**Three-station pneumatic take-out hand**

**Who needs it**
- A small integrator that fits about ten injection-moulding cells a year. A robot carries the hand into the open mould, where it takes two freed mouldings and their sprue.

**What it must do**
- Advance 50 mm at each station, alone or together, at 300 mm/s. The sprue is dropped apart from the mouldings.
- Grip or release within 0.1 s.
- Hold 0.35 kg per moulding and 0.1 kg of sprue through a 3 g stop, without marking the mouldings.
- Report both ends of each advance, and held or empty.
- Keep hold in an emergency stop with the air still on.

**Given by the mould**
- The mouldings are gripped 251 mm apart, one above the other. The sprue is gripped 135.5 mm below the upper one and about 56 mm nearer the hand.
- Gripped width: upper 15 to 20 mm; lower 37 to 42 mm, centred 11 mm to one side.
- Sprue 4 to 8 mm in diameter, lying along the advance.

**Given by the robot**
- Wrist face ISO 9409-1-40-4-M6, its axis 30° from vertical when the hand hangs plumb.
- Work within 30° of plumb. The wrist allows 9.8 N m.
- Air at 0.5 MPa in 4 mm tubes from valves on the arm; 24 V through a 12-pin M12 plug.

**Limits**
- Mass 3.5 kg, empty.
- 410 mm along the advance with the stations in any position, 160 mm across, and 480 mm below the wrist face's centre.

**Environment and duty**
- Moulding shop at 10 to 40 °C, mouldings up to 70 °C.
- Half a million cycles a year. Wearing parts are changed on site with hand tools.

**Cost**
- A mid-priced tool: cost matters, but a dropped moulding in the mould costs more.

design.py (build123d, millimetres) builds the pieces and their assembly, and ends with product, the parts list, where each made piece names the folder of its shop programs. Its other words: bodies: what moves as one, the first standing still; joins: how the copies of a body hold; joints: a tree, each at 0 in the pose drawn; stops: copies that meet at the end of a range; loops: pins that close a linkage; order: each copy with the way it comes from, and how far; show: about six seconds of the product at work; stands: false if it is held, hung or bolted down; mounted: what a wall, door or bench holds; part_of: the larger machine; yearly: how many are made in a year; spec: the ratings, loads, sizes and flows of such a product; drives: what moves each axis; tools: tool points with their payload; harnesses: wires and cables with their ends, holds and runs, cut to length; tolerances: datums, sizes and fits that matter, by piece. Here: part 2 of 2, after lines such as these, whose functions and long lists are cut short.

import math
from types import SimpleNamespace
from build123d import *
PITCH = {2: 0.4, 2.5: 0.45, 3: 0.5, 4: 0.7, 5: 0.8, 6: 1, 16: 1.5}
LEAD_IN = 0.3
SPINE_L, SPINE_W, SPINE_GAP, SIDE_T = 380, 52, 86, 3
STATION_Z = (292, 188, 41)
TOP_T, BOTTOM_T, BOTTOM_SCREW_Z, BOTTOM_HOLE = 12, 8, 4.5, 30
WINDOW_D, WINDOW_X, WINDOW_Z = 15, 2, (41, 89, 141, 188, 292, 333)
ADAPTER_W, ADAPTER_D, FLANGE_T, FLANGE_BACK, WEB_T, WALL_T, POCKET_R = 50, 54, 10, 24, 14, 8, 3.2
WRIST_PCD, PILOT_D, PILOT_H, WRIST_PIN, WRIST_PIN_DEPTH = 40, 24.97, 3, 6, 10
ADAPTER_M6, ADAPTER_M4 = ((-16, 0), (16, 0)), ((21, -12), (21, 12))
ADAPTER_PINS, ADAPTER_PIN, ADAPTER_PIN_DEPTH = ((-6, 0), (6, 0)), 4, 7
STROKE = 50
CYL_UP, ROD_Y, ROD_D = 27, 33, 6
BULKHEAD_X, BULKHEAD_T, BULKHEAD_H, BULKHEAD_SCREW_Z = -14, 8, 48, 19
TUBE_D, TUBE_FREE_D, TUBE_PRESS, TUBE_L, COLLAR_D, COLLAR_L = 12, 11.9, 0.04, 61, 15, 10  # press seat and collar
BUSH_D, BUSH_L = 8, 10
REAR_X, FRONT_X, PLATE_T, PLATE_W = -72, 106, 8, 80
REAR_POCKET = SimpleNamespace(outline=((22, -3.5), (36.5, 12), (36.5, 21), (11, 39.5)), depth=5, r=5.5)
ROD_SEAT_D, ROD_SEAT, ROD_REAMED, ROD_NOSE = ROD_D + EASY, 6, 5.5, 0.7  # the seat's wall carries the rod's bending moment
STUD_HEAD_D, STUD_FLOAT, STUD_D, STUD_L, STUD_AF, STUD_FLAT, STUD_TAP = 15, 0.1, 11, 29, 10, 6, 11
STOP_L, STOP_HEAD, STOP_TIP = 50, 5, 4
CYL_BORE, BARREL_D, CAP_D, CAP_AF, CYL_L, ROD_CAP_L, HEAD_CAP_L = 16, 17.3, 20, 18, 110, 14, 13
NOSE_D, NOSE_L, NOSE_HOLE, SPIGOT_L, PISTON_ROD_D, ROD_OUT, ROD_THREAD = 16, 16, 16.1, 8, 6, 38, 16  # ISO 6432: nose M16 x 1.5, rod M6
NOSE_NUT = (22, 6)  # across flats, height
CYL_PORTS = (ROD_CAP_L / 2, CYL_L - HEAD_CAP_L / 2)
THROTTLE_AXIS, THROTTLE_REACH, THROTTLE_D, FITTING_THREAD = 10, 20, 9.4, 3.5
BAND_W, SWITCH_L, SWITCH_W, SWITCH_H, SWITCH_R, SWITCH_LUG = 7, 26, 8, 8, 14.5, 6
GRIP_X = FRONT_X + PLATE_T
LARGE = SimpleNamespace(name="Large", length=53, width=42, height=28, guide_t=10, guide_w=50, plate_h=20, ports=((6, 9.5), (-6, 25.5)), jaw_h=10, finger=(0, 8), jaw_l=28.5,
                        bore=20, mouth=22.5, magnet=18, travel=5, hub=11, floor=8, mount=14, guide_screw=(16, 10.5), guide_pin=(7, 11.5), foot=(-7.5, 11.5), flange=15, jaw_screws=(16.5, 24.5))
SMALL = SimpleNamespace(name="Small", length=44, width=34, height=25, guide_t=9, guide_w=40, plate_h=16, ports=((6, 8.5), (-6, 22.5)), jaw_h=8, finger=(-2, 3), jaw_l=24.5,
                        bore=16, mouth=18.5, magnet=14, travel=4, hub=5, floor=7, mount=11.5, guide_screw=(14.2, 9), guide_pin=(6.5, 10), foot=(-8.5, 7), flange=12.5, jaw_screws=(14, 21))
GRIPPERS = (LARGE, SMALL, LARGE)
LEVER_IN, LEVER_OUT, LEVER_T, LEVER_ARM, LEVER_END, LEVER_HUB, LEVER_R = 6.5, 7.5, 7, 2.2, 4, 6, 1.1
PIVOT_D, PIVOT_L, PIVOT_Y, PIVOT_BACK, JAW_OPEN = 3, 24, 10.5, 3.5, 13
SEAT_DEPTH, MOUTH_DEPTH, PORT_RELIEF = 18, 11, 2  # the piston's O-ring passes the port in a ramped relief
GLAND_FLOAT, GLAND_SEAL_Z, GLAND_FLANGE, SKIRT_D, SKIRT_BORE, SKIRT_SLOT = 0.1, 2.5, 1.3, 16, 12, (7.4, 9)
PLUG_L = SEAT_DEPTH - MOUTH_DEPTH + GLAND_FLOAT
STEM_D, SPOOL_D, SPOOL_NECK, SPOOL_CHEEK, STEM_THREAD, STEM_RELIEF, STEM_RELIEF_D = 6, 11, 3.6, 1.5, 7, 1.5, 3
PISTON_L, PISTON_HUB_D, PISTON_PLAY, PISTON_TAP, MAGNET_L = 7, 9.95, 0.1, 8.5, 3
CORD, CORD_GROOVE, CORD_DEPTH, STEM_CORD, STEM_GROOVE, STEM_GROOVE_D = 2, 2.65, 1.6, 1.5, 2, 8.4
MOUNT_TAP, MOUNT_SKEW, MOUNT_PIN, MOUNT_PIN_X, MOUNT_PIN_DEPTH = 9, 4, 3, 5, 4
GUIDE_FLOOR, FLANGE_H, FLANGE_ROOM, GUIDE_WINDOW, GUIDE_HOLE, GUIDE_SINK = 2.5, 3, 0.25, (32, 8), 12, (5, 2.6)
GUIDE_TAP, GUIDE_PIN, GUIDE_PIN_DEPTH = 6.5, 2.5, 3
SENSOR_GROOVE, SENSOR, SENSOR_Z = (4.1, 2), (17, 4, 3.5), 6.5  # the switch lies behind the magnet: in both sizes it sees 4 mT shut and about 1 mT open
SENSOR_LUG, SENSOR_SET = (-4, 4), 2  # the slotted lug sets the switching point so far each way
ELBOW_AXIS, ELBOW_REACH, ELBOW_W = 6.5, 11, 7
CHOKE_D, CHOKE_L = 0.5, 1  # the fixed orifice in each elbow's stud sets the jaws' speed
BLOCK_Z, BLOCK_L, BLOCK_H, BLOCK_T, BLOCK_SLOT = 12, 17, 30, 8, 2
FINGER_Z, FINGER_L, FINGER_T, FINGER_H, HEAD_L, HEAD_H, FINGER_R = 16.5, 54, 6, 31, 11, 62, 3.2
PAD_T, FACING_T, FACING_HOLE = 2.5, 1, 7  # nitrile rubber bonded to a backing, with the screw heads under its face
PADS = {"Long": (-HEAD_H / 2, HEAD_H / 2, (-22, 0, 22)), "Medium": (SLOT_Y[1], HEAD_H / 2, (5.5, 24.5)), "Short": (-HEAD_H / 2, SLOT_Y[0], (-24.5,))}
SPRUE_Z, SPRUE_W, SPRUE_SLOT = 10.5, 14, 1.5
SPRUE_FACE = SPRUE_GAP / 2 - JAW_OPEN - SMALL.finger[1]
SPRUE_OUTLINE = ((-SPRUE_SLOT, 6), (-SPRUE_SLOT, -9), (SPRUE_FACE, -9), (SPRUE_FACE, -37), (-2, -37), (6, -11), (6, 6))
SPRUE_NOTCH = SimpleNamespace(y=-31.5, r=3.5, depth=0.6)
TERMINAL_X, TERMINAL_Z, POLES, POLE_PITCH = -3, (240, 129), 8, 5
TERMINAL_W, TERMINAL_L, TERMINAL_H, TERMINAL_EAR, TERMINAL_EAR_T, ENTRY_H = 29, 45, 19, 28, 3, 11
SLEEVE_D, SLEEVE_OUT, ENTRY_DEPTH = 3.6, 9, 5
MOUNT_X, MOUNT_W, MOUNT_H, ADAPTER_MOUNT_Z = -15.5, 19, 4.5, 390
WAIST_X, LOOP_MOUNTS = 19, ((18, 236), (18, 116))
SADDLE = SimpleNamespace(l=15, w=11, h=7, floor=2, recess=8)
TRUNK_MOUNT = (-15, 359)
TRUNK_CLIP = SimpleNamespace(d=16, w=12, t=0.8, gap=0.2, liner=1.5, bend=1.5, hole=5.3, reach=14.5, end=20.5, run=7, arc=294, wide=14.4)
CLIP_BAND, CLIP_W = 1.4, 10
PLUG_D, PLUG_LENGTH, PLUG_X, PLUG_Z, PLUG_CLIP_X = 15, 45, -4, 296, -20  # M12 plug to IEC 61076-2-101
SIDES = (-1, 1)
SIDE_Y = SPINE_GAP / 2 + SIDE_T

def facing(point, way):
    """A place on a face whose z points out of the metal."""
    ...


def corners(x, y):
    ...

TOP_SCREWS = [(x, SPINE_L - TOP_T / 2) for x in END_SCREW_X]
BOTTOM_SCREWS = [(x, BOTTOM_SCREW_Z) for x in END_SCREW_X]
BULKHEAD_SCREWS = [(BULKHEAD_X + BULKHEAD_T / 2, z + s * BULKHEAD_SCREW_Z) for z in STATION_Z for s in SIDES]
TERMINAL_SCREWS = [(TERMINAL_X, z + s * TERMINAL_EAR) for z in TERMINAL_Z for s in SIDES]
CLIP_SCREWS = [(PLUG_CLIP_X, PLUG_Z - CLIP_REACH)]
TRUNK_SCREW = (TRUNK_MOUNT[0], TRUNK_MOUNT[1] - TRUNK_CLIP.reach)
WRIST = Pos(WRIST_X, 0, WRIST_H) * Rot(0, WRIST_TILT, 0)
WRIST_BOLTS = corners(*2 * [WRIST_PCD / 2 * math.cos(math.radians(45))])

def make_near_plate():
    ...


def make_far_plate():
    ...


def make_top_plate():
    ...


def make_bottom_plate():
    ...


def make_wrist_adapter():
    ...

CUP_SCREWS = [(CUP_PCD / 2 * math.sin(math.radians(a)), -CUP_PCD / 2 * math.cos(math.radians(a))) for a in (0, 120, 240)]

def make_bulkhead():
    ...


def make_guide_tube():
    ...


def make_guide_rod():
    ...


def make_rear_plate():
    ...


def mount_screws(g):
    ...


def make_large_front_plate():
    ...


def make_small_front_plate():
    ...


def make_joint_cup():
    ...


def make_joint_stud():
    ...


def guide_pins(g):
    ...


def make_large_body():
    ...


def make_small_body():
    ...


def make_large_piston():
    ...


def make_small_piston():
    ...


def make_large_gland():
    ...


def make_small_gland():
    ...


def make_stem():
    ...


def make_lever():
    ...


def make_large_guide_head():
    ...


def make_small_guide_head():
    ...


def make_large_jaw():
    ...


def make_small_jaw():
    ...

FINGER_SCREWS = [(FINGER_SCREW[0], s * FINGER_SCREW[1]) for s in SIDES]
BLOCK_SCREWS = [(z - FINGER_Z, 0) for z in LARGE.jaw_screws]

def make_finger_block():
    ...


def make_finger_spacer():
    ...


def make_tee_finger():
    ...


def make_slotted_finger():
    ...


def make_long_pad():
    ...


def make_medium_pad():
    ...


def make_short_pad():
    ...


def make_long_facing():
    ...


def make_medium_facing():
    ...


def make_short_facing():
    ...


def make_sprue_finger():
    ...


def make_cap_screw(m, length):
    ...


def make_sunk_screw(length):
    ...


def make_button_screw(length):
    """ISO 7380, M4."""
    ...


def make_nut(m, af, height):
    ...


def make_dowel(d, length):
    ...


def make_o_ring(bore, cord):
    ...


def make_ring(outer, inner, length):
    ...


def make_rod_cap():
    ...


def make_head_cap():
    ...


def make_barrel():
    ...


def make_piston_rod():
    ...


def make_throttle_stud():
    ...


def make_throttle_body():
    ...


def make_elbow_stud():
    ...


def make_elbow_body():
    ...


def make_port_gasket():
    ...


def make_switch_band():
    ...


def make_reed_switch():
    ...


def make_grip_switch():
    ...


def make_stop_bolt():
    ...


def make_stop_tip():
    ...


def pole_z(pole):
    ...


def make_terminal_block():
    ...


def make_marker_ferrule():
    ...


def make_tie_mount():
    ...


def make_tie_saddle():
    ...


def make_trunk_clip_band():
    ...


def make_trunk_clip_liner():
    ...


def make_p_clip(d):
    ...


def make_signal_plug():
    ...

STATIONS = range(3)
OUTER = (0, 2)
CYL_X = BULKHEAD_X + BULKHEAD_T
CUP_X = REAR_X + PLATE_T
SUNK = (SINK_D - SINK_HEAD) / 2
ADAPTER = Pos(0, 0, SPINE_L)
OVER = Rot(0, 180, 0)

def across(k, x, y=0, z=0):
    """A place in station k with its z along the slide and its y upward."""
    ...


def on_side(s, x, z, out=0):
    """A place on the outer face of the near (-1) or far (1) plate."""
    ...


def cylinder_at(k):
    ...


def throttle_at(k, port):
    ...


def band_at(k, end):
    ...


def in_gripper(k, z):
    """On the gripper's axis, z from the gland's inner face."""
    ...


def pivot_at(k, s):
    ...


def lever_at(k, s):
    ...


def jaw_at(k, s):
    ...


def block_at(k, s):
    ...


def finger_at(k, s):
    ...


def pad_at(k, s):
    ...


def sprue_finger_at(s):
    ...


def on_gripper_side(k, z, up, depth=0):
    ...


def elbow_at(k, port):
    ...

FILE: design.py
def grip_switch_at(k):
    return on_gripper_side(k, SENSOR_Z, 0, SENSOR_GROOVE[1])


def entry(block, side, pole, out=0):
    return [TERMINAL_X + side * (TERMINAL_W / 2 + out), -SIDE_Y - ENTRY_H, TERMINAL_Z[block] + pole_z(pole)]


TEE, SLOTTED, SPACED = ((0, 1), (2, -1)), ((0, -1), (2, 1)), (2, 1)
PAD_SCREWS = [pad_at(*where[j]) * Pos(0, y, PAD_T - SUNK) for j in range(2) for where, size in ((TEE, "Long"), (SLOTTED, "Medium"), (SLOTTED, "Short")) for y in PADS[size][2]]
TRUNK = on_side(1, *TRUNK_MOUNT) * Rot(0, 0, 90)
TRUNK_LEGS = 2 * TRUNK_CLIP.t + TRUNK_CLIP.gap
PLUG_Y = SIDE_Y + CLIP_BAND + PLUG_D / 2

if __name__ == "__main__":
    bulkhead, guide_tube, guide_rod, rear_plate = make_bulkhead(), make_guide_tube(), make_guide_rod(), make_rear_plate()
    joint_cup, joint_stud, stem, lever = make_joint_cup(), make_joint_stud(), make_stem(), make_lever()
    large_front_plate, large_body, large_piston, large_gland = make_large_front_plate(), make_large_body(), make_large_piston(), make_large_gland()
    large_guide_head, large_jaw, small_jaw, finger_block = make_large_guide_head(), make_large_jaw(), make_small_jaw(), make_finger_block()
    tee_finger, slotted_finger, sprue_finger = make_tee_finger(), make_slotted_finger(), make_sprue_finger()
    long_pad, medium_pad, short_pad = make_long_pad(), make_medium_pad(), make_short_pad()
    long_facing, medium_facing, short_facing = make_long_facing(), make_medium_facing(), make_short_facing()
    tie_saddle, button10, saddle_nut = make_tie_saddle(), make_button_screw(10), make_nut(4, 7, 3.2)
    rod_cap, head_cap, barrel, piston_rod = make_rod_cap(), make_head_cap(), make_barrel(), make_piston_rod()
    throttle_stud, throttle_body, elbow_stud, elbow_body = make_throttle_stud(), make_throttle_body(), make_elbow_stud(), make_elbow_body()
    switch_band, reed_switch, grip_switch, port_gasket = make_switch_band(), make_reed_switch(), make_grip_switch(), make_port_gasket()
    stop_bolt, stop_tip, terminal_block, tie_mount = make_stop_bolt(), make_stop_tip(), make_terminal_block(), make_tie_mount()
    bush, large_magnet = make_ring(BUSH_D, ROD_D + 0.04, BUSH_L), make_ring(LARGE.magnet, 10, MAGNET_L)
    stem_seal, large_seal, small_seal = make_o_ring(STEM_D, STEM_CORD), make_o_ring(LARGE.bore - 2 * CORD, CORD), make_o_ring(SMALL.bore - 2 * CORD, CORD)
    nose_nut, rod_nut, stop_nut = make_nut(NOSE_D, *NOSE_NUT), make_nut(PISTON_ROD_D, 10, 3), make_nut(5, 8, 2.5)
    pivot_pin, guide_dowel, mount_dowel, adapter_dowel = make_dowel(PIVOT_D, PIVOT_L), make_dowel(GUIDE_PIN, 6), make_dowel(MOUNT_PIN, 10), make_dowel(ADAPTER_PIN, 12)
    m2x5, m25x12, m3x6, m3x10, m3x12 = (make_cap_screw(*size) for size in ((2, 5), (2.5, 12), (3, 6), (3, 10), (3, 12)))
    m4x10, m4x12, m4x16, m4x20, m4x35, m6x18, m6x25 = (make_cap_screw(*size) for size in ((4, 10), (4, 12), (4, 16), (4, 20), (4, 35), (6, 18), (6, 25)))
    sunk8, sunk12, marker_ferrule = make_sunk_screw(8), make_sunk_screw(12), make_marker_ferrule()
    assembly = Compound(children=[
        Plane.XZ.offset(SPINE_GAP / 2).location * make_near_plate(),  # Near plate-1
        Plane.XZ.offset(-SIDE_Y).location * make_far_plate(),  # Far plate-1
        Pos(0, 0, SPINE_L - TOP_T) * make_top_plate(),  # Top plate-1
        Pos(0, 0, 0) * make_bottom_plate(),  # Bottom plate-1
        ADAPTER * make_wrist_adapter(),  # Wrist adapter-1
        ADAPTER * WRIST * Pos(WRIST_PCD / 2, 0, -WRIST_PIN_DEPTH) * make_dowel(WRIST_PIN, 16),  # Wrist dowel-1
        *[ADAPTER * WRIST * Pos(x, y, -FLANGE_T) * OVER * m6x18 for x, y in WRIST_BOLTS],  # Wrist screw
        *[ADAPTER * Pos(x, y, ADAPTER_PIN_DEPTH) * OVER * adapter_dowel for x, y in ADAPTER_PINS],  # Adapter dowel
        *[ADAPTER * Pos(x, y, -TOP_T) * OVER * m6x25 for x, y in ADAPTER_M6],  # Web screw
        *[ADAPTER * Pos(x, y, -TOP_T) * OVER * m4x20 for x, y in ADAPTER_M4],  # Wall screw
        *[on_side(s, x, z) * m4x10 for s in SIDES for x, z in TOP_SCREWS + BULKHEAD_SCREWS],  # Spine screw
        *[on_side(s, x, z, -SUNK) * sunk8 for s in SIDES for x, z in BOTTOM_SCREWS],  # Bottom screw
        *[across(k, BULKHEAD_X) * bulkhead for k in STATIONS],  # Bulkhead
        *[across(k, CYL_X, s * ROD_Y) * guide_tube for k in STATIONS for s in SIDES],  # Guide tube
        *[across(k, CYL_X + COLLAR_L - x, s * ROD_Y) * bush for k in STATIONS for x in (TUBE_L - LEAD_IN, BUSH_L + LEAD_IN) for s in SIDES],  # Guide bush
        *[across(k, CUP_X - ROD_SEAT, s * ROD_Y) * guide_rod for k in STATIONS for s in SIDES],  # Guide rod
        *[across(k, REAR_X) * rear_plate for k in STATIONS],  # Rear plate
        *[across(k, FRONT_X) * large_front_plate for k in OUTER],  # Large front plate
        across(1, FRONT_X) * make_small_front_plate(),  # Small front plate-1
        *[across(k, x, s * ROD_Y) * turn * m3x12 for k in STATIONS for x, turn in ((REAR_X, OVER), (GRIP_X, Rot())) for s in SIDES],  # Rod screw
        *[across(k, CUP_X, 0, CYL_UP) * joint_cup for k in STATIONS],  # Joint cup
        *[across(k, CUP_X, 0, CYL_UP) * joint_stud for k in STATIONS],  # Joint stud
        *[across(k, REAR_X + REAR_POCKET.depth, y, CYL_UP + z) * OVER * m3x10 for k in STATIONS for y, z in CUP_SCREWS],  # Cup screw
        *[across(k, CUP_X + STUD_L, 0, CYL_UP) * rod_nut for k in STATIONS],  # Rod nut
        *[cylinder_at(k) * rod_cap for k in STATIONS],  # Cylinder rod cap
        *[cylinder_at(k) * barrel for k in STATIONS],  # Cylinder barrel
        *[cylinder_at(k) * head_cap for k in STATIONS],  # Cylinder head cap
        *[cylinder_at(k) * piston_rod for k in STATIONS],  # Cylinder piston rod
        *[across(k, BULKHEAD_X, 0, CYL_UP) * OVER * nose_nut for k in STATIONS],  # Nose nut
        *[throttle_at(k, port) * throttle_stud for k in STATIONS for port in (0, 1)],  # Throttle stud
        *[throttle_at(k, port) * throttle_body for k in STATIONS for port in (0, 1)],  # Throttle body
        *[throttle_at(k, port) * port_gasket for k in STATIONS for port in (0, 1)],  # Throttle gasket
        *[band_at(k, end) * switch_band for k in STATIONS for end in (0, 1)],  # Switch band
        *[band_at(k, end) * reed_switch for k in STATIONS for end in (0, 1)],  # Reed switch
        *[across(k, CUP_X + STOP_TIP + STOP_HEAD) * OVER * stop_bolt for k in STATIONS],  # Stop bolt
        *[across(k, CUP_X + STOP_TIP + STOP_HEAD) * OVER * stop_tip for k in STATIONS],  # Stop tip
        *[across(k, BULKHEAD_X) * OVER * stop_nut for k in STATIONS],  # Stop nut
        *[across(k, GRIP_X) * large_body for k in OUTER],  # Large body
        across(1, GRIP_X) * make_small_body(),  # Small body-1
        *[across(k, GRIP_X + MOUNT_PIN_DEPTH - 0.5, s * MOUNT_PIN_X) * OVER * mount_dowel for k in STATIONS for s in SIDES],  # Mount dowel
        *[across(k, FRONT_X, y, z) * OVER * m4x16 for k in STATIONS for y, z in mount_screws(GRIPPERS[k])],  # Mount screw
        *[in_gripper(k, 0) * large_piston for k in OUTER],  # Large piston
        in_gripper(1, 0) * make_small_piston(),  # Small piston-1
        *[in_gripper(k, -LARGE.hub - PISTON_L / 2) * large_seal for k in OUTER],  # Large piston seal
        in_gripper(1, -SMALL.hub - PISTON_L / 2) * small_seal,  # Small piston seal-1
        *[in_gripper(k, -LARGE.hub) * large_magnet for k in OUTER],  # Large piston magnet
        in_gripper(1, -SMALL.hub) * make_ring(SMALL.magnet, 10, MAGNET_L),  # Small piston magnet-1
        *[in_gripper(k, 0) * stem for k in STATIONS],  # Stem
        *[in_gripper(k, 0) * large_gland for k in OUTER],  # Large gland
        in_gripper(1, 0) * make_small_gland(),  # Small gland-1
        *[in_gripper(k, GLAND_SEAL_Z) * large_seal for k in OUTER],  # Large gland seal
        in_gripper(1, GLAND_SEAL_Z) * small_seal,  # Small gland seal-1
        *[in_gripper(k, PLUG_L / 2) * stem_seal for k in STATIONS],  # Stem seal
        *[lever_at(k, s) * lever for k in STATIONS for s in SIDES],  # Lever
        *[pivot_at(k, s) * Pos(0, 0, -PIVOT_L / 2) * pivot_pin for k in STATIONS for s in SIDES],  # Pivot pin
        *[in_gripper(k, SEAT_DEPTH) * large_guide_head for k in OUTER],  # Large guide head
        in_gripper(1, SEAT_DEPTH) * make_small_guide_head(),  # Small guide head-1
        *[in_gripper(k, SEAT_DEPTH - GUIDE_PIN_DEPTH - 0.5) * Pos(x, y) * guide_dowel for k in STATIONS for x, y in guide_pins(GRIPPERS[k])],  # Guide dowel
        *[in_gripper(k, SEAT_DEPTH + GRIPPERS[k].guide_t - GUIDE_SINK[1]) * Pos(x, y) * m25x12 for k in STATIONS for x, y in corners(*GRIPPERS[k].guide_screw)],  # Guide screw
        *[jaw_at(k, s) * large_jaw for k in OUTER for s in SIDES],  # Large jaw
        *[jaw_at(1, s) * small_jaw for s in SIDES],  # Small jaw
        *[block_at(k, s) * finger_block for k in OUTER for s in SIDES],  # Finger block
        *[block_at(k, s) * Pos(x, y, LARGE.finger[1] - BLOCK_SLOT - SUNK) * sunk12 for k in OUTER for s in SIDES for x, y in BLOCK_SCREWS],  # Block screw
        block_at(*SPACED) * make_finger_spacer(),  # Finger spacer-1
        *[finger_at(*where) * tee_finger for where in TEE],  # Tee finger
        *[finger_at(*where) * slotted_finger for where in SLOTTED],  # Slotted finger
        *[finger_at(*where) * Pos(x, y, FINGER_T) * m4x12 for where in sorted(TEE + SLOTTED) if where != SPACED for x, y in FINGER_SCREWS],  # Finger screw
        *[finger_at(*SPACED) * Pos(x, y, FINGER_T) * m4x35 for x, y in FINGER_SCREWS],  # Spacer screw
        *[pad_at(*where) * long_pad for where in TEE],  # Long pad
        *[pad_at(*where) * medium_pad for where in SLOTTED],  # Medium pad
        *[pad_at(*where) * short_pad for where in SLOTTED],  # Short pad
        *[pad_at(*where) * Pos(0, 0, PAD_T) * long_facing for where in TEE],  # Long facing
        *[pad_at(*where) * Pos(0, 0, PAD_T) * medium_facing for where in SLOTTED],  # Medium facing
        *[pad_at(*where) * Pos(0, 0, PAD_T) * short_facing for where in SLOTTED],  # Short facing
        *[place * sunk8 for place in PAD_SCREWS],  # Pad screw
        *[sprue_finger_at(s) * sprue_finger for s in SIDES],  # Sprue finger
        *[sprue_finger_at(s) * facing((SPRUE_OUTLINE[-1][0], 0, z - SPRUE_Z - SPRUE_W / 2), (1, 0, 0)) * m3x10 for s in SIDES for z in SMALL.jaw_screws],  # Sprue screw
        *[elbow_at(k, port) * elbow_stud for k in STATIONS for port in (0, 1)],  # Elbow stud
        *[elbow_at(k, port) * elbow_body for k in STATIONS for port in (0, 1)],  # Elbow body
        *[elbow_at(k, port) * port_gasket for k in STATIONS for port in (0, 1)],  # Elbow gasket
        *[grip_switch_at(k) * grip_switch for k in STATIONS],  # Grip switch
        *[grip_switch_at(k) * Pos(0, 0, 2) * m2x5 for k in STATIONS],  # Switch screw
        *[on_side(-1, TERMINAL_X, z) * terminal_block for z in TERMINAL_Z],  # Terminal block
        *[on_side(-1, x, z, TERMINAL_EAR_T) * m3x6 for x, z in TERMINAL_SCREWS],  # Terminal screw
        *[facing(entry(block, s, pole + 1), (s, 0, 0)) * marker_ferrule for s in SIDES for block in (0, 1) for pole in range(POLES)],  # Marker ferrule
        *[on_side(-1, MOUNT_X, z) * tie_mount for z in STATION_Z[:2]],  # Tie mount
        Pos(ADAPTER_W / 2, 0, ADAPTER_MOUNT_Z) * Plane.YZ.location * tie_mount,  # Tie mount-3
        on_side(-1, WAIST_X, STATION_Z[1]) * tie_mount,  # Tie mount-4
        *[on_side(-1, x, z, -SIDE_T) * OVER * tie_saddle for x, z in LOOP_MOUNTS],  # Tie saddle
        *[on_side(-1, x, z, -SIDE_T - SADDLE.floor) * OVER * button10 for x, z in LOOP_MOUNTS],  # Saddle screw
        *[on_side(-1, x, z) * saddle_nut for x, z in LOOP_MOUNTS],  # Saddle nut
        TRUNK * make_trunk_clip_band(),  # Trunk clip band-1
        TRUNK * make_trunk_clip_liner(),  # Trunk clip liner-1
        on_side(1, *TRUNK_SCREW, TRUNK_LEGS) * make_ring(10, 5.3, 1),  # Trunk washer-1
        on_side(1, *TRUNK_SCREW, TRUNK_LEGS + 1) * make_cap_screw(5, 12),  # Trunk screw-1
        on_side(1, *TRUNK_SCREW, -SIDE_T) * OVER * make_nut(5, 8, 4.7),  # Trunk nut-1
        on_side(1, PLUG_CLIP_X, PLUG_Z) * Rot(0, 0, 90) * make_p_clip(PLUG_D),  # Plug clip-1
        *[on_side(1, x, z, 2 * CLIP_BAND) * m3x6 for x, z in CLIP_SCREWS],  # Clip screw
        facing((PLUG_X, PLUG_Y, PLUG_Z), (-1, 0, 0)) * make_signal_plug(),  # Signal plug-1
    ])


# ---------------------------------------------------------------- parts list
def made(name, material="aluminium 6061-T6", finish="aluminium", **more):
    return {name: {"folder": name.lower().replace(" ", "_"), "material": material, "finish": finish, **more}}


def thread(male, m, start, end):
    return {"male": male, "d": m, "pitch": PITCH[m], "from": start, "to": end}


def unit(name, material, finish, grams, *threads):
    return {"bought": name, "material": material, "finish": finish, "grams": grams, **({"threads": list(threads)} if threads else {})}


def port_thread(z):
    return thread(False, 5, [0, CAP_AF / 2, z], [0, CAP_AF / 2 - FITTING_THREAD - 0.6, z])


CYLINDER = "round air cylinder 16 x 50, double-acting, magnetic piston, rubber bumpers, flat end, ISO 6432 nose M16 x 1.5, 121 N at 6 bar"
THROTTLE = "meter-out throttle elbow M5, push-in, 4 mm tube, swivelling, 10 bar"
ELBOW = f"miniature banjo elbow M5 with a fixed {CHOKE_D} mm orifice, 4 mm tube, swivelling, 10 bar"
REED = "reed switch with band clip for a 16 mm cylinder, two-wire, 24 V 40 mA"
STOPPER = "stopper bolt M5 x 50 with urethane tip"
P_CLIP = "P-clip 16 mm, band 12 wide, rubber-lined steel, M5"
FITTING = thread(True, 5, [0, 0, 0], [0, 0, -FITTING_THREAD])

pieces = {
    **made("Guide rod", "hardened shaft steel", "chrome"),  # the bar is sold ground and plated
    **made("Joint stud", "aluminium 7075-T6"),
    **made("Stem", "alloy steel 42CrMo4", "nickel", threads=[thread(True, 4, [0, 0, -STEM_RELIEF], [0, 0, -STEM_THREAD])]),
    **made("Bulkhead", threads=[thread(False, 5, [0, 0, 0], [0, 0, BULKHEAD_T])]),
    **made("Lever", "stainless steel 420", "stainless steel"),
    "Cylinder rod cap": unit(CYLINDER, "aluminium", "aluminium", 20, thread(True, NOSE_D, [0, 0, 0], [0, 0, -NOSE_L]), port_thread(CYL_PORTS[0])),
    "Cylinder barrel": unit(CYLINDER, "stainless steel 304", "stainless steel", 22),
    "Cylinder head cap": unit(CYLINDER, "aluminium", "aluminium", 13, port_thread(CYL_PORTS[1])),
    "Cylinder piston rod": unit(CYLINDER, "stainless steel", "chrome", 32, thread(True, PISTON_ROD_D, [0, 0, ROD_THREAD - ROD_OUT], [0, 0, -ROD_OUT])),
    "Nose nut": unit("cylinder mounting nut M16 x 1.5, 22 across flats, 6 high", "steel", "zinc steel", 10, thread(False, NOSE_D, [0, 0, 0], [0, 0, NOSE_NUT[1]])),
    "Throttle stud": unit(THROTTLE, "brass", "nickel", 5, FITTING),
    "Throttle body": unit(THROTTLE, "pbt", "#d8d6d8 plastic", 2),
    "Throttle gasket": unit(THROTTLE, "rubber NBR", "black rubber", 0.02),
    "Elbow gasket": unit(ELBOW, "rubber NBR", "black rubber", 0.02),
    "Elbow stud": unit(ELBOW, "brass", "nickel", 2.5, FITTING),
    "Elbow body": unit(ELBOW, "brass", "nickel", 2),
    "Switch band": unit(REED, "stainless steel 304", "stainless steel", 3),
    "Reed switch": unit(REED, "pbt", "black plastic", 3),
    "Grip switch": unit("solid-state magnetic switch for a 4 mm groove, slotted lug, on at 3 mT, two-wire, 24 V 40 mA", "pbt", "#55555a plastic", 1),
    "Stop bolt": unit(STOPPER, "steel", "zinc steel", 9, thread(True, 5, [0, 0, 0], [0, 0, -STOP_L])),
    "Stop tip": unit(STOPPER, "polyurethane", "#6b4a35 plastic", 0.3),
    "Guide bush": unit("wrapped composite bush 6 x 8 x 10", "mild steel strip with sintered bronze and PTFE lining", "tin-plated steel", 1.65),
    "Pivot pin": unit("hardened dowel pin 3 m6 x 24, steel, ISO 8734", "hardened steel, 60 HRC", "ground steel", 1.3),
    "Terminal block": unit("spring terminal strip with fixing flanges, 8 poles, 5 mm pitch, 1.5 mm2, 400 V, 18 A", "pa6", "#a2a2ac plastic", 20),
    "Marker ferrule": unit("crimp ferrule with white marker sleeve, 0.14 to 0.5 mm2", "copper", "white plastic", 0.1),
    "Tie mount": unit("self-adhesive cable tie mount 19 x 19, nylon", "pa6", "#c4c2c6 plastic", 0.7),
    "Tie saddle": unit("screw-fixed cable tie saddle 15 x 11, M4, nylon", "pa6", "black plastic", 0.8),
    "Trunk clip band": unit(P_CLIP, "zinc steel", "zinc steel", 6.8),
    "Trunk clip liner": unit(P_CLIP, "rubber", "black rubber", 1.7) | {"flexible": True},
    "Plug clip": unit("nylon P-clip 15 mm, 10 wide, M3, black", "pa6", "black plastic", 1.3),
    "Signal plug": unit("M12 cable plug, A-coded, 12 pins, 30 V 1.5 A", "tpu", "black plastic", 14),
    "Stem seal": {"bought": "ORING 6x1.5", "material": "rubber NBR"},
}
for name in ("Near plate", "Far plate", "Top plate", "Bottom plate", "Wrist adapter", "Guide tube", "Rear plate", "Joint cup", "Large front plate", "Small front plate",
             "Finger block", "Finger spacer", "Tee finger", "Slotted finger", "Sprue finger", "Large gland", "Small gland"):
    pieces |= made(name)
for size in PADS:
    pieces |= made(f"{size} pad", finish="black anodised aluminium") | made(f"{size} facing", "rubber NBR", "black rubber")
for g in (LARGE, SMALL):
    pieces |= made(f"{g.name} body") | made(f"{g.name} guide head", "stainless steel 420", "stainless steel") | made(f"{g.name} jaw", "stainless steel 420", "stainless steel")
    pieces |= made(f"{g.name} piston", threads=[thread(False, 4, [0, 0, 0], [0, 0, -PISTON_TAP])])
    pieces[f"{g.name} piston seal"] = {"bought": f"ORING {g.bore - 2 * CORD}x{CORD}", "material": "rubber NBR"}
    pieces[f"{g.name} gland seal"] = {"bought": f"ORING {g.bore - 2 * CORD}x{CORD}", "material": "rubber NBR"}
    pieces[f"{g.name} piston magnet"] = unit(f"ring magnet {g.magnet} x 10 x {MAGNET_L}, magnetised along, neodymium", "neodymium", "nickel", 4 if g is LARGE else 1.7)
for name, size in {"Wrist screw": "ISO4762 M6x18", "Web screw": "ISO4762 M6x25", "Wall screw": "ISO4762 M4x20", "Spine screw": "ISO4762 M4x10", "Bottom screw": "ISO10642 M3x8",
                   "Rod screw": "ISO4762 M3x12", "Cup screw": "ISO4762 M3x10", "Mount screw": "ISO4762 M4x16", "Guide screw": "ISO4762 M2.5x12", "Block screw": "ISO10642 M3x12",
                   "Finger screw": "ISO4762 M4x12", "Spacer screw": "ISO4762 M4x35", "Pad screw": "ISO10642 M3x8", "Sprue screw": "ISO4762 M3x10", "Switch screw": "ISO4762 M2x5",
                   "Terminal screw": "ISO4762 M3x6", "Clip screw": "ISO4762 M3x6", "Rod nut": "ISO4035 M6", "Stop nut": "ISO4035 M5",
                   "Saddle screw": "ISO7380 M4x10", "Saddle nut": "ISO4032 M4", "Trunk screw": "ISO4762 M5x12", "Trunk washer": "ISO7089 M5", "Trunk nut": "ISO4032 M5",
                   "Wrist dowel": "ISO2338 6x16", "Adapter dowel": "ISO2338 4x12", "Mount dowel": "ISO2338 3x10", "Guide dowel": "ISO2338 2.5x6"}.items():
    pieces[name] = {"bought": size, "finish": "stainless steel"}
pieces["Wrist screw"]["hosted"] = True
# Stems and all screws in metal take medium threadlocker, the rods' seats retaining compound, and bores, seals, levers and T-slots grease; none is listed

# ---------------------------------------------------------------- motion and order of assembly
LEVELS = ("top", "middle", "bottom")
HAND = {-1: "near", 1: "far"}
AIR = 0.5  # MPa
EFFICIENCY = 0.85  # of a gripper's seals and levers
SHOCK = 3  # times the weight of a moulding, when the arm stops hard
# Loaded, the hand puts 3.5 N m on the wrist when plumb and 7.6 at most within 30 degrees of plumb, where it works; the wrist allows 9.8. It is not carried level.
FORE, AFT, ABOVE, BELOW, NEAR, FAR = [1, 0, 0], [-1, 0, 0], [0, 0, 1], [0, 0, -1], [0, -1, 0], [0, 1, 0]


def one(piece, index=0):
    return f"{piece}-{index + 1}"


def lot(piece, count, index=0):
    """The index-th set of so many copies."""
    return [one(piece, index * count + i) for i in range(count)]


def size_index(k):
    return GRIPPERS[:k].count(GRIPPERS[k])


def sized(k, piece):
    return one(f"{GRIPPERS[k].name} {piece}", size_index(k))


def point(place, *local):
    return [round(v, 3) for v in (place * Pos(*local)).position]


def way(place, *local):
    return [round(v, 4) for v in (place * Pos(*local)).position - place.position]


def put(copies, side=None, travel=30, **more):
    return {"put": [copies] if isinstance(copies, str) else copies, **({"from": side, "travel": travel} if side else {}), **more}


def group(name, *steps):
    return {"group": name, "steps": list(steps)}


def copies_in(steps):
    return [copy for step in steps for copy in (copies_in(step["steps"]) if "group" in step else step["put"]) if not copy.startswith("@")]


def fitting(kind, index):
    return [one(f"{kind} {part}", index) for part in ("stud", "body", "gasket")]


def jaw_copy(k, s):
    return lot(f"{GRIPPERS[k].name} jaw", 2, size_index(k))[s > 0]


def finger_steps(k, s):
    outside, inside, j = [0, s, 0], [0, -s, 0], size_index(k)
    n = 2 * j + (s > 0)
    if GRIPPERS[k] is SMALL:
        return [put(one("Sprue finger", n), outside), put(lot("Sprue screw", 2, n), outside)]
    tee, spaced = (k, s) in TEE, (k, s) == SPACED
    sizes = ["Long"] if tee else ["Medium", "Short"]
    finger = group(f"{LEVELS[k]} {HAND[s]} finger", put(one("Tee finger" if tee else "Slotted finger", j)),
                   *[put([one(f"{size} {layer}", j) for size in sizes], inside) for layer in ("pad", "facing")], put(lot("Pad screw", 3, 2 * j + (not tee)), inside))
    return [put(one("Finger block", n), FORE, 70), put(lot("Block screw", 2, n), outside), *[put("Finger spacer-1", outside)] * spaced,
            finger, put("@" + finger["group"], outside), put(lot("Spacer screw", 2) if spaced else lot("Finger screw", 2, n), outside, 45)]


bodies, joins, joints, loops, stops, drives, tools, flows, order = {"spine": ["Near plate-1"]}, [], [], [], [], [], [], [], []

for k, (level, g) in enumerate(zip(LEVELS, GRIPPERS)):
    carriage, plunger, z = f"{level} carriage", f"{level} piston", STATION_Z[k]
    body, gland, front, head = sized(k, "body"), sized(k, "gland"), sized(k, "front plate"), sized(k, "guide head")
    tubes, bushes, levers, rod_screws = lot("Guide tube", 2, k), lot("Guide bush", 4, k), lot("Lever", 2, k), lot("Rod screw", 4, k)
    cylinder = [one(f"Cylinder {part}", k) for part in ("rod cap", "barrel", "head cap", "piston rod")]
    bodies[carriage] = [body, gland, front, head, sized(k, "gland seal"), cylinder[3], *rod_screws, *lot("Cup screw", 3, k), *lot("Guide screw", 4, k),
                        *[one(p, k) for p in ("Rear plate", "Joint cup", "Joint stud", "Rod nut", "Stem seal", "Grip switch", "Switch screw")],
                        *[c for p in ("Guide rod", "Mount dowel", "Mount screw", "Pivot pin", "Guide dowel", "Elbow stud", "Elbow body", "Elbow gasket") for c in lot(p, 2, k)]]
    bodies[plunger] = [sized(k, "piston"), sized(k, "piston seal"), sized(k, "piston magnet"), one("Stem", k)]
    joins += [[tube, one("Bulkhead", k), "press"] for tube in tubes] + [[b, tube, "press"] for b, tube in zip(bushes, 2 * tubes)]
    joins += [[pin, body, "press"] for pin in lot("Pivot pin", 2, k) + lot("Guide dowel", 2, k)] + [[pin, front, "press"] for pin in lot("Mount dowel", 2, k)]
    joins += [[band, cylinder[1], "clamp"] for band in lot("Switch band", 2, k)] + [[sized(k, "piston magnet"), sized(k, "piston"), "glue"]]
    joins += [[*pair, "press"] for pair in zip(lot("Throttle body", 2, k), lot("Throttle stud", 2, k))]
    joins += [[one("Stop tip", k), one("Stop bolt", k), "glue"]]  # the bolt is sold with its urethane bonded on
    joints += [{"name": f"{level} slide", "type": "slide", "on": "spine", "moves": carriage, "at": [0, -ROD_Y, z], "axis": FORE, "range": [-STROKE, 0]},
               {"name": f"{level} grip", "type": "slide", "on": carriage, "moves": f"{level} near jaw", "at": point(jaw_at(k, -1)), "axis": FAR, "range": [0, g.travel]},
               {"name": f"{level} far jaw", "type": "slide", "on": carriage, "moves": f"{level} far jaw", "at": point(jaw_at(k, 1)), "axis": NEAR},
               {"name": plunger, "type": "slide", "on": carriage, "moves": plunger, "at": point(in_gripper(k, 0)), "axis": AFT}]
    for s, lever_copy in zip(SIDES, levers):
        rocker, slider = f"{level} {HAND[s]} lever", f"{level} {HAND[s]} jaw"
        bodies[rocker], bodies[slider] = [lever_copy], [jaw_copy(k, s), *copies_in(finger_steps(k, s))]
        joints += [{"name": rocker, "type": "hinge", "on": carriage, "moves": rocker, "at": point(pivot_at(k, s)), "axis": [0, 0, -s]}]
        loops += [{"between": [slider, rocker], "type": "slot", "at": point(lever_at(k, s), LEVER_OUT, 0, 0), "axis": ABOVE, "along": FORE},
                  {"between": [plunger, rocker], "type": "slot", "at": point(lever_at(k, s), 0, -LEVER_IN, 0), "axis": ABOVE, "along": FAR}]
    stops += [{"joint": f"{level} slide", "at": 0, "between": [one("Rear plate", k), one("Stop tip", k)]},
              {"joint": f"{level} slide", "at": -STROKE, "between": [cylinder[3], cylinder[0]]},  # on the cylinder's own rubber bumper
              {"joint": f"{level} grip", "at": 0, "between": [sized(k, "piston"), gland]},
              {"joint": f"{level} grip", "at": g.travel, "between": [sized(k, "piston"), body]}]
    # Slides are rated as their cylinders are sold, by pressure and area. Grips are rated at the jaw's foot: friction in the T-slot leaves 32 N at a pad and 19 N at a sprue finger.
    # Two rubber facings hold 2 x 0.6 x 32 = 38 N, against the 10.3 N of a moulding in a hard stop.
    to_jaw = AIR * math.pi / 4 / 2 * LEVER_IN / LEVER_OUT * EFFICIENCY
    drives += [{"joint": f"{level} slide", "by": [cylinder[1], cylinder[3]], "rated": int(AIR * math.pi / 4 * (CYL_BORE ** 2 - PISTON_ROD_D ** 2)), "peak": int(AIR * math.pi / 4 * CYL_BORE ** 2), "speed": 300},
               {"joint": f"{level} grip", "by": [body, sized(k, "piston")], "rated": int(to_jaw * (g.bore ** 2 - STEM_D ** 2)), "peak": int(to_jaw * g.bore ** 2), "speed": 100}]
    tools += [{"on": one("Long pad", size_index(k)), "at": point(pad_at(*TEE[size_index(k)]), 0, 0, PAD_T + FACING_T), "payload_kg": 0.35} if g is LARGE else
              {"on": "Sprue finger-1", "at": point(sprue_finger_at(-1), SPRUE_FACE, SPRUE_NOTCH.y, 0), "payload_kg": 0.1}]
    flows += [{"of": "air", "bar": 10 * AIR, "bore": CHOKE_D, "in": point(elbow_at(k, port), ELBOW_REACH - 1, 0, ELBOW_AXIS), "out": point(across(k, GRIP_X + along), g.bore / 2 - 1.5, 0, 0)}
              for port, along in enumerate((g.floor + 1.5, g.length - SEAT_DEPTH - 1))]
    order += [
        group(f"{level} piston", put(sized(k, "piston")), put(sized(k, "piston magnet"), FORE), put(sized(k, "piston seal"), AFT)),
        group(f"{level} cartridge", put(gland), put([sized(k, "gland seal"), one("Stem seal", k)], FORE), put(one("Stem", k), FORE), put(f"@{level} piston", AFT)),
        group(f"{level} head", put(head), *[put(jaw_copy(k, s), [0, s, 0], 40) for s in SIDES]),
        group(f"{level} front plate", put(front), put(lot("Mount dowel", 2, k), FORE)),
        group(f"{level} gripper", put(body), put(f"@{level} cartridge", FORE, 60), put(lot("Guide dowel", 2, k), FORE),
              put(levers[0], NEAR), put(levers[1], FAR), put(lot("Pivot pin", 2, k), ABOVE), put(f"@{level} head", FORE), put(lot("Guide screw", 4, k), FORE, 100),
              put(one("Grip switch", k), NEAR), put(one("Switch screw", k), NEAR), *finger_steps(k, -1), *finger_steps(k, 1),
              put(f"@{level} front plate", AFT), put(lot("Mount screw", 2, k), AFT)),
        group(f"{level} station", put(one("Bulkhead", k)), put(tubes, FORE, 70), put(bushes[:2], AFT), put(bushes[2:], FORE),
              put(cylinder, FORE, 60), put(one("Nose nut", k), AFT, 60), put(one("Stop nut", k), AFT, 60), put([one("Stop bolt", k), one("Stop tip", k)], AFT, 70),
              *[put(fitting("Throttle", 2 * k + port), ABOVE) for port in (0, 1)],
              *[put(list(pair), in_place="opened") for pair in zip(lot("Switch band", 2, k), lot("Reed switch", 2, k))],
              put(one("Rod nut", k), AFT), put(one("Joint cup", k), AFT), put(one("Joint stud", k), AFT), put(lot("Guide rod", 2, k), FORE, 180),
              put(one("Rear plate", k), AFT), put(rod_screws[:2] + lot("Cup screw", 3, k), AFT), put(f"@{level} gripper", FORE), put(rod_screws[2:], FORE),
              *[put(fitting("Elbow", 2 * k + port), NEAR) for port in (0, 1)])]

wrist_normal = way(WRIST, 0, 0, 1)
joins += [[pin, "Wrist adapter-1", "press"] for pin in ["Wrist dowel-1", *lot("Adapter dowel", 2)]]
joins += [[mount, one(base), "glue"] for mount, base in zip(lot("Tie mount", 4), ("Near plate", "Near plate", "Wrist adapter", "Near plate"))]
joins += [[one(f"{size} facing", j), one(f"{size} pad", j), "glue"] for size in PADS for j in range(2)]
joins += [[ferrule, one("Terminal block", n % 2), "press"] for n in range(4) for ferrule in lot("Marker ferrule", POLES, n)]
joins += [["Plug clip-1", "Signal plug-1", "clamp"]]
order += [
    group("adapter", put("Wrist adapter-1"), put("Wrist dowel-1", wrist_normal), put(lot("Adapter dowel", 2), BELOW), put("Top plate-1", BELOW), put(lot("Web screw", 2) + lot("Wall screw", 2), BELOW)),
    group("near plate", put("Near plate-1"), put(lot("Tie saddle", 2), FAR), put(lot("Saddle screw", 2), FAR), put(lot("Saddle nut", 2), NEAR)),
    put("Far plate-1"), put("@adapter", NEAR, 60), put("Bottom plate-1", NEAR, 60), *[put(f"@{level} station", NEAR, 60) for level in LEVELS],
    put(lot("Spine screw", 9, 1) + lot("Bottom screw", 3, 1), FAR), put("@near plate", NEAR), put(lot("Spine screw", 9) + lot("Bottom screw", 3), NEAR),
    put(lot("Terminal block", 2) + lot("Tie mount", 2) + ["Tie mount-4"], NEAR), put(lot("Terminal screw", 4), NEAR), put("Tie mount-3", FORE),
    put(lot("Marker ferrule", 2 * POLES), AFT), put(lot("Marker ferrule", 2 * POLES, 1), FORE),
    put("Plug clip-1", FAR), put("Signal plug-1", AFT, 50), put("Clip screw-1", FAR),
    put(["Trunk clip band-1", "Trunk clip liner-1"], FAR), put("Trunk washer-1", path=[[0, 2, 0], [0, 0, -6], [0, 30, 0]]), put("Trunk screw-1", FAR), put("Trunk nut-1", path=[[0, -10, 0], [-30, 0, 0]]),
    put(lot("Wrist screw", 4), [-v for v in wrist_normal], 90)]  # into the robot's flange, from behind the spine; with the top slide drawn back an extension bar passes too

# ---------------------------------------------------------------- tubes and wires
# Air: 0.5 MPa through a lockable shut-off, a filter and a soft-start valve to six valves on the robot's arm, two 4 mm tubes to each cylinder and each gripper.
# The slides have 5/3 closed-centre valves, the grippers 5/2 double-solenoid ones.
# +24 V: from the robot's hand connector, fused there at 1 A, 0.09 A in all, on pins 10 to 12 of the M12 plug.
# Nine two-wire switches (each slide forward, slide back, jaws shut) return 10 mA each to the robot's inputs on pins 1 to 9, through the two terminal blocks.
# A grip switch comes on in the last 1.4 mm of jaw travel; slid back on a sample part until it just stays off, it tells held from empty.
# The stop circuit is the robot's: it cuts all coils. The slides halt with their air shut in, so the throttles still meter on restart, and the grippers keep their hold.
# The twelve tubes, numbered at both ends, run on in one length and part at the valves' push-in fittings; here they end where they leave the hand
HOSE_D, LEAD_D, SWITCH_AMPS = 4, 2.6, 0.01
ENTRY_Y = -SIDE_Y - ENTRY_H
LOOP_Y = -SPINE_GAP / 2 + SADDLE.h + 5
TRUNK_X, TRUNK_Y = 34, 50
SWITCH_POLES = {"TOP_BACK": (0, 1, 2), "TOP_FORE": (0, 3, 4), "TOP_SHUT": (0, 5, 6), "MIDDLE_BACK": (1, 2, 1), "MIDDLE_FORE": (1, 2, 3), "MIDDLE_SHUT": (1, 5, 4),
                "BOTTOM_BACK": (0, 7, 8), "BOTTOM_FORE": (1, 7, 8), "BOTTOM_SHUT": (1, 5, 6)}  # block, supply pole, signal pole; a shared pole takes a twin ferrule
CORE_COLOURS = ("white", "grey", "yellow", "blue", "green", "brown", "pink", "violet", "black")


def poles_end(block, side, poles):
    pins = {str(p): entry(block, side, p, SLEEVE_OUT) for p in poles}
    return {"on": one("Terminal block", block), "drawn": lot("Marker ferrule", POLES, block + side + 1)[poles[len(poles) // 2] - 1], "by": "spring",
            "at": [sum(v) / len(pins) for v in zip(*pins.values())], "out": [side, 0, 0], "row": BELOW, "pins": pins}


def tie(copy, at, along):
    return {"tie": copy, "at": at, "along": along}


def reed_end(k, end):
    return {"on": one("Reed switch", 2 * k + end), "by": "lead", "at": point(band_at(k, end), 0, SWITCH_R, -SWITCH_L), "out": AFT}


def switch_lead(net, start, end):
    _, supply, out = SWITCH_POLES[net]
    return {"kind": "2x0.14 grey robot cable", "d": LEAD_D, "from": start, "to": end, "cores": [["+24V", "1", str(supply), "brown", SWITCH_AMPS], [net, "2", str(out), "blue", SWITCH_AMPS]]}


air = {"name": "Air and grippers", "cables": [],
       "ends": {"arm": {"by": "open", "at": [-48, 56, TRUNK_MOUNT[1] + 7], "out": [0.85, 0, -0.5]}, "upper": poles_end(0, -1, (5, 6)), "lower": poles_end(1, -1, (4, 5, 6))},
       "holds": {**{f"edge{z}": tie("Far plate-1", [TRUNK_X, TRUNK_Y, z], ABOVE) for z in WINDOW_Z[2:]},
                 **{f"loop{i}": tie(one("Tie saddle", i), [x, LOOP_Y, z], AFT) for i, (x, z) in enumerate(LOOP_MOUNTS)},
                 "exit": {"by": "Trunk clip liner-1", "at": point(TRUNK, 0, 0, TRUNK_CLIP.d / 2 + TRUNK_CLIP.liner + TRUNK_CLIP.t), "along": AFT},
                 "crown": {"at": [26, 60, 378], "along": [-0.7, 0.2, 0.6]},
                 "top": {"at": [160, -29, 260], "along": BELOW}, "middle": {"at": [146, -26, 149], "along": [-0.35, 0, -1]}, "bottom": {"at": [156, -31, 68], "along": ABOVE}},
       "runs": [["top_open", 49, "top"], ["top_shut", 24, "top"], ["top_switch", 54, "top"],
                ["middle_open", 49, "middle"], ["middle_shut", 26, "middle"], ["middle_switch", 58, "middle"],
                ["bottom_open", 29, "bottom"], ["bottom_shut", 28, "bottom"], ["bottom_switch", 105, [150, -24, 38], [165, -29, 23], [177, -34, 31], [163, -35, 48], "bottom"],
                {"via": ["top", 172, [143, -30, 231], [103, -31, 223], [55, -33, 234], "loop0"], "cover": "ties"},
                {"via": ["middle", 156, [123, -28, 129], [70, -31, 119], "loop1"], "cover": "ties"},
                {"via": ["bottom", 173, [145, -34, 98], [115, -37, 115], [70, -37, 115], "loop1"], "cover": "ties"},
                ["loop0", 95, [-28, -34, 237], [-45, -45, 235], "upper"], ["loop1", 98, [-28, -34, 122], [-47, -45, 126], "lower"],
                ["loop0", 160, [-8, -20, 244], [-14, 2, 252], [4, 28, 254], [31, 38, 262], "edge292"],
                ["loop1", 146, [-8, -20, 116], [-12, 5, 114], [8, 30, 112], [32, 39, 118], "edge141"],
                ["top_fore", 85, [18, 33, 341], [34, 39, 350], "crown"], ["top_back", 143, [40, 0, 339], [20, 14, 344], [34, 39, 350], "crown"],
                ["middle_fore", 85, [18, 33, 237], [34, 39, 256], "edge292"], ["middle_back", 140, [40, 0, 235], [20, 14, 240], [34, 39, 256], "edge292"],
                ["bottom_fore", 83, [18, 33, 90], [34, 39, 109], "edge141"], ["bottom_back", 136, [40, 0, 88], [20, 14, 93], [34, 39, 109], "edge141"],
                ["edge141", 47.5, "edge188", 109, [42, 54, 250], "edge292", 41.5, "edge333", 49, "crown", 48, "exit", 35, "arm"]]}
for k, level in enumerate(LEVELS):
    for port, (jaws, slide) in enumerate((("open", "fore"), ("shut", "back"))):
        elbow, throttle = elbow_at(k, port), throttle_at(k, port)
        air["ends"][f"{level}_{jaws}"] = {"on": one("Elbow body", 2 * k + port), "by": "fitting", "at": point(elbow, ELBOW_REACH, 0, ELBOW_AXIS), "out": way(elbow, 1, 0, 0)}
        air["ends"][f"{level}_{slide}"] = {"on": one("Throttle body", 2 * k + port), "by": "fitting", "at": point(throttle, THROTTLE_REACH, 0, THROTTLE_AXIS), "out": way(throttle, 1, 0, 0)}
        air["cables"] += [{"kind": f"{('black', 'blue')[port]} PU hose 4x2.5", "d": HOSE_D, "from": f"{level}_{jaws}", "to": "arm"},
                          {"kind": "blue PU hose 4x2.5", "d": HOSE_D, "from": f"{level}_{slide}", "to": "arm"}]
    air["ends"][f"{level}_switch"] = {"on": one("Grip switch", k), "by": "lead", "at": point(grip_switch_at(k), SENSOR_LUG[0] + SENSOR[0], 0, 2.1), "out": FORE}
    air["cables"] += [switch_lead(f"{level.upper()}_SHUT", f"{level}_switch", "lower" if k else "upper")]

top_switches = {"name": "Top slide switches",
                "ends": {"back": reed_end(0, 0), "fore": reed_end(0, 1), "block": poles_end(0, -1, (1, 2, 3, 4))},
                "holds": {"pair": {"at": [-32, -36, 330], "along": NEAR}, "mount": tie("Tie mount-1", [MOUNT_X, -53.5, STATION_Z[0]], BELOW)},
                "runs": [["back", 85, [-27, 10, 328], [-34, -12, 330], "pair"], ["fore", 108, [0, -11, 331], [-24, -16, 331], "pair"],
                         {"via": ["pair", 54, [-27, -52, 320], "mount", 70, [-28, -56, 274], [-44, -57, 262], "block"], "cover": "ties"}],
                "cables": [switch_lead("TOP_BACK", "back", "block"), switch_lead("TOP_FORE", "fore", "block")]}

lower_switches = {"name": "Lower slide switches",
                  "ends": {"middle_back": reed_end(1, 0), "middle_fore": reed_end(1, 1), "bottom_back": reed_end(2, 0), "bottom_fore": reed_end(2, 1),
                           "upper": poles_end(0, -1, (7, 8)), "lower": poles_end(1, -1, (1, 2, 3)), "last": poles_end(1, -1, (7, 8))},
                  "holds": {"middle": {"at": [-32, -36, 217], "along": [0, -1, -0.4]}, "bottom": {"at": [-40, -34, 92], "along": [-0.3, -0.8, 0.5]},
                            "mount": tie("Tie mount-2", [MOUNT_X, -53.7, STATION_Z[1]], BELOW), "fork": {"at": [-36, -56, 163], "along": [-0.7, 0, -0.7]}},
                  "runs": [["middle_back", 87, [-27, 10, 225], [-34, -12, 226], "middle"], ["middle_fore", 108, [0, -11, 226], [-24, -16, 224], "middle"],
                           ["middle", 44, [-25, -52, 206], "mount", 35, "fork", 31, [-45, -57, 150], "lower"], ["upper", 75, [-42, -58, 218], [-28, -58, 206], "mount"],
                           ["bottom_back", 65, [-28, -16, 78], "bottom"], ["bottom_fore", 132, [0, 13, 81], [-28, 4, 87], "bottom"],
                           ["bottom", 50, [-47, -53, 105], "last"], {"via": ["bottom", 88, [-52, -50, 110], [-52, -57, 140], "fork"], "cover": "ties"}],
                  "cables": [switch_lead("MIDDLE_BACK", "middle_back", "lower"), switch_lead("MIDDLE_FORE", "middle_fore", "lower"),
                             switch_lead("BOTTOM_BACK", "bottom_back", "upper"), switch_lead("BOTTOM_FORE", "bottom_fore", "last")]}


def pole_pin(block, pole):
    return f"{'ab'[block]}{(pole + 1) // 2}.{pole}"


PAIRS = [(block, pair) for block in (0, 1) for pair in (1, 2, 3, 4)]
COIL = [[round(14 * math.cos(math.radians(a))), -51, round(331 + 14 * math.sin(math.radians(a)))] for a in (225, 180, 135, 90, 45)]
signal = {"name": "Signal cable",
          "ends": {"plug": {"on": "Signal plug-1", "drawn": "Signal plug-1", "by": "M12 12", "at": [PLUG_X, PLUG_Y, PLUG_Z], "out": FORE},
                   "jacket": {"by": "strip", "at": [19.5, -50.3, 306], "along": BELOW}, "common": {"by": "splice", "at": [11, -51, 324], "along": [-0.4, 0, -1]},
                   **{f"{'ab'[block]}{pair}": poles_end(block, 1, (2 * pair - 1, 2 * pair)) for block, pair in PAIRS}},
          "holds": {"arch": tie("Tie mount-3", [ADAPTER_W / 2 + MOUNT_H + 4.2, 0, ADAPTER_MOUNT_Z], NEAR), "riser": tie("Near plate-1", [19, -50.3, WINDOW_Z[-1]], BELOW),
                    "fork": tie("Near plate-1", [20, -50, STATION_Z[0]], BELOW), "waist": tie("Tie mount-4", [WAIST_X, -53.5, STATION_Z[1]], BELOW),
                    **{"ab"[block]: {"at": [30, ENTRY_Y, z + 28], "along": BELOW} for block, z in enumerate(TERMINAL_Z)}},
          "runs": [["plug", 185, [28, 68, 299], [56, 62, 326], [52, 44, 366], "arch", 94, [33, -32, 381], [25, -49, 358], "riser", 27.1, "jacket", 14.2, "fork"],
                   {"via": ["fork", 103, [6, -51, 308], *COIL, "common"], "dressed": True},
                   ["fork", 29, "a", 86, [32, -52, 230], "waist", 36, "b"],
                   *[{"via": ["ab"[block], 10 + 2 * POLE_PITCH * pair, [31, ENTRY_Y, TERMINAL_Z[block] + pole_z(2 * pair - 1.5)], f"{'ab'[block]}{pair}"], "dressed": True} for block, pair in PAIRS]],
          "cables": [{"kind": "12x0.25 black robot cable", "d": 7.4, "from": "plug", "to": "jacket",
                      "cores": [[net, str(pin), str(pin), colour, SWITCH_AMPS] for pin, (net, colour) in enumerate(zip(SWITCH_POLES, CORE_COLOURS), 1)]
                      + [["+24V", str(pin), str(pin), "red", 3 * SWITCH_AMPS] for pin in (10, 11, 12)]}],
          "wires": [[net, f"jacket.{pin}", pole_pin(block, out), f"0.25 mm2 {colour}", SWITCH_AMPS] for pin, ((net, (block, _, out)), colour) in enumerate(zip(SWITCH_POLES.items(), CORE_COLOURS), 1)]
          + [["+24V", f"jacket.{pin}", "common.1", "0.25 mm2 red", 3 * SWITCH_AMPS] for pin in (10, 11, 12)]
          + [["+24V", "common.1", pole_pin(*pole), "0.25 mm2 red", 2 * SWITCH_AMPS] for pole in sorted({poles[:2] for poles in SWITCH_POLES.values()})]}

product = {
    "name": "Three-station pneumatic take-out hand",
    "yearly": 10,
    "part_of": "six-axis robot",
    "stands": False,
    "mounted": ["Wrist adapter-1"],
    "pieces": pieces, "bodies": bodies, "joins": joins, "joints": joints, "loops": loops, "stops": stops, "drives": drives, "tools": tools, "order": order, "harnesses": [air, top_switches, lower_switches, signal],
    "tolerances": {"Guide tube": {"features": [{"at": [(TUBE_D + TUBE_PRESS) / 2, 0, -BULKHEAD_T / 2], "size": "h6"}]}},  # the press seat, H7/s6 in the bulkhead
    "show": [{"move": {f"{level} slide": -STROKE for level in LEVELS}, "seconds": 0.9},
             {"move": {f"{level} slide": 0 for level in LEVELS}, "seconds": 0.9},
             {"move": {f"{level} grip": g.travel for level, g in zip(LEVELS, GRIPPERS)}, "seconds": 0.6},
             {"move": {f"{level} slide": -STROKE for level in LEVELS}, "seconds": 0.9},
             {"move": {"middle slide": 0}, "seconds": 0.7},
             {"move": {"middle grip": 0}, "seconds": 0.5},
             {"move": {"top slide": 0, "bottom slide": 0}, "seconds": 0.9},
             {"move": {"top grip": 0, "bottom grip": 0}, "seconds": 0.6}],
    "spec": {"grams": 2800,
             "volts": 24, "flows": flows, "mates": [["Wrist adapter-1", f"PCD {WRIST_PCD}"]],
             "loads": [{"in": sized(k, "body"), "bar": 10 * AIR} for k in STATIONS]
             + [{"on": tool["on"], "at": tool["at"], "way": BELOW, "newtons": round(SHOCK * 9.81 * tool["payload_kg"])} for tool in tools]},
}
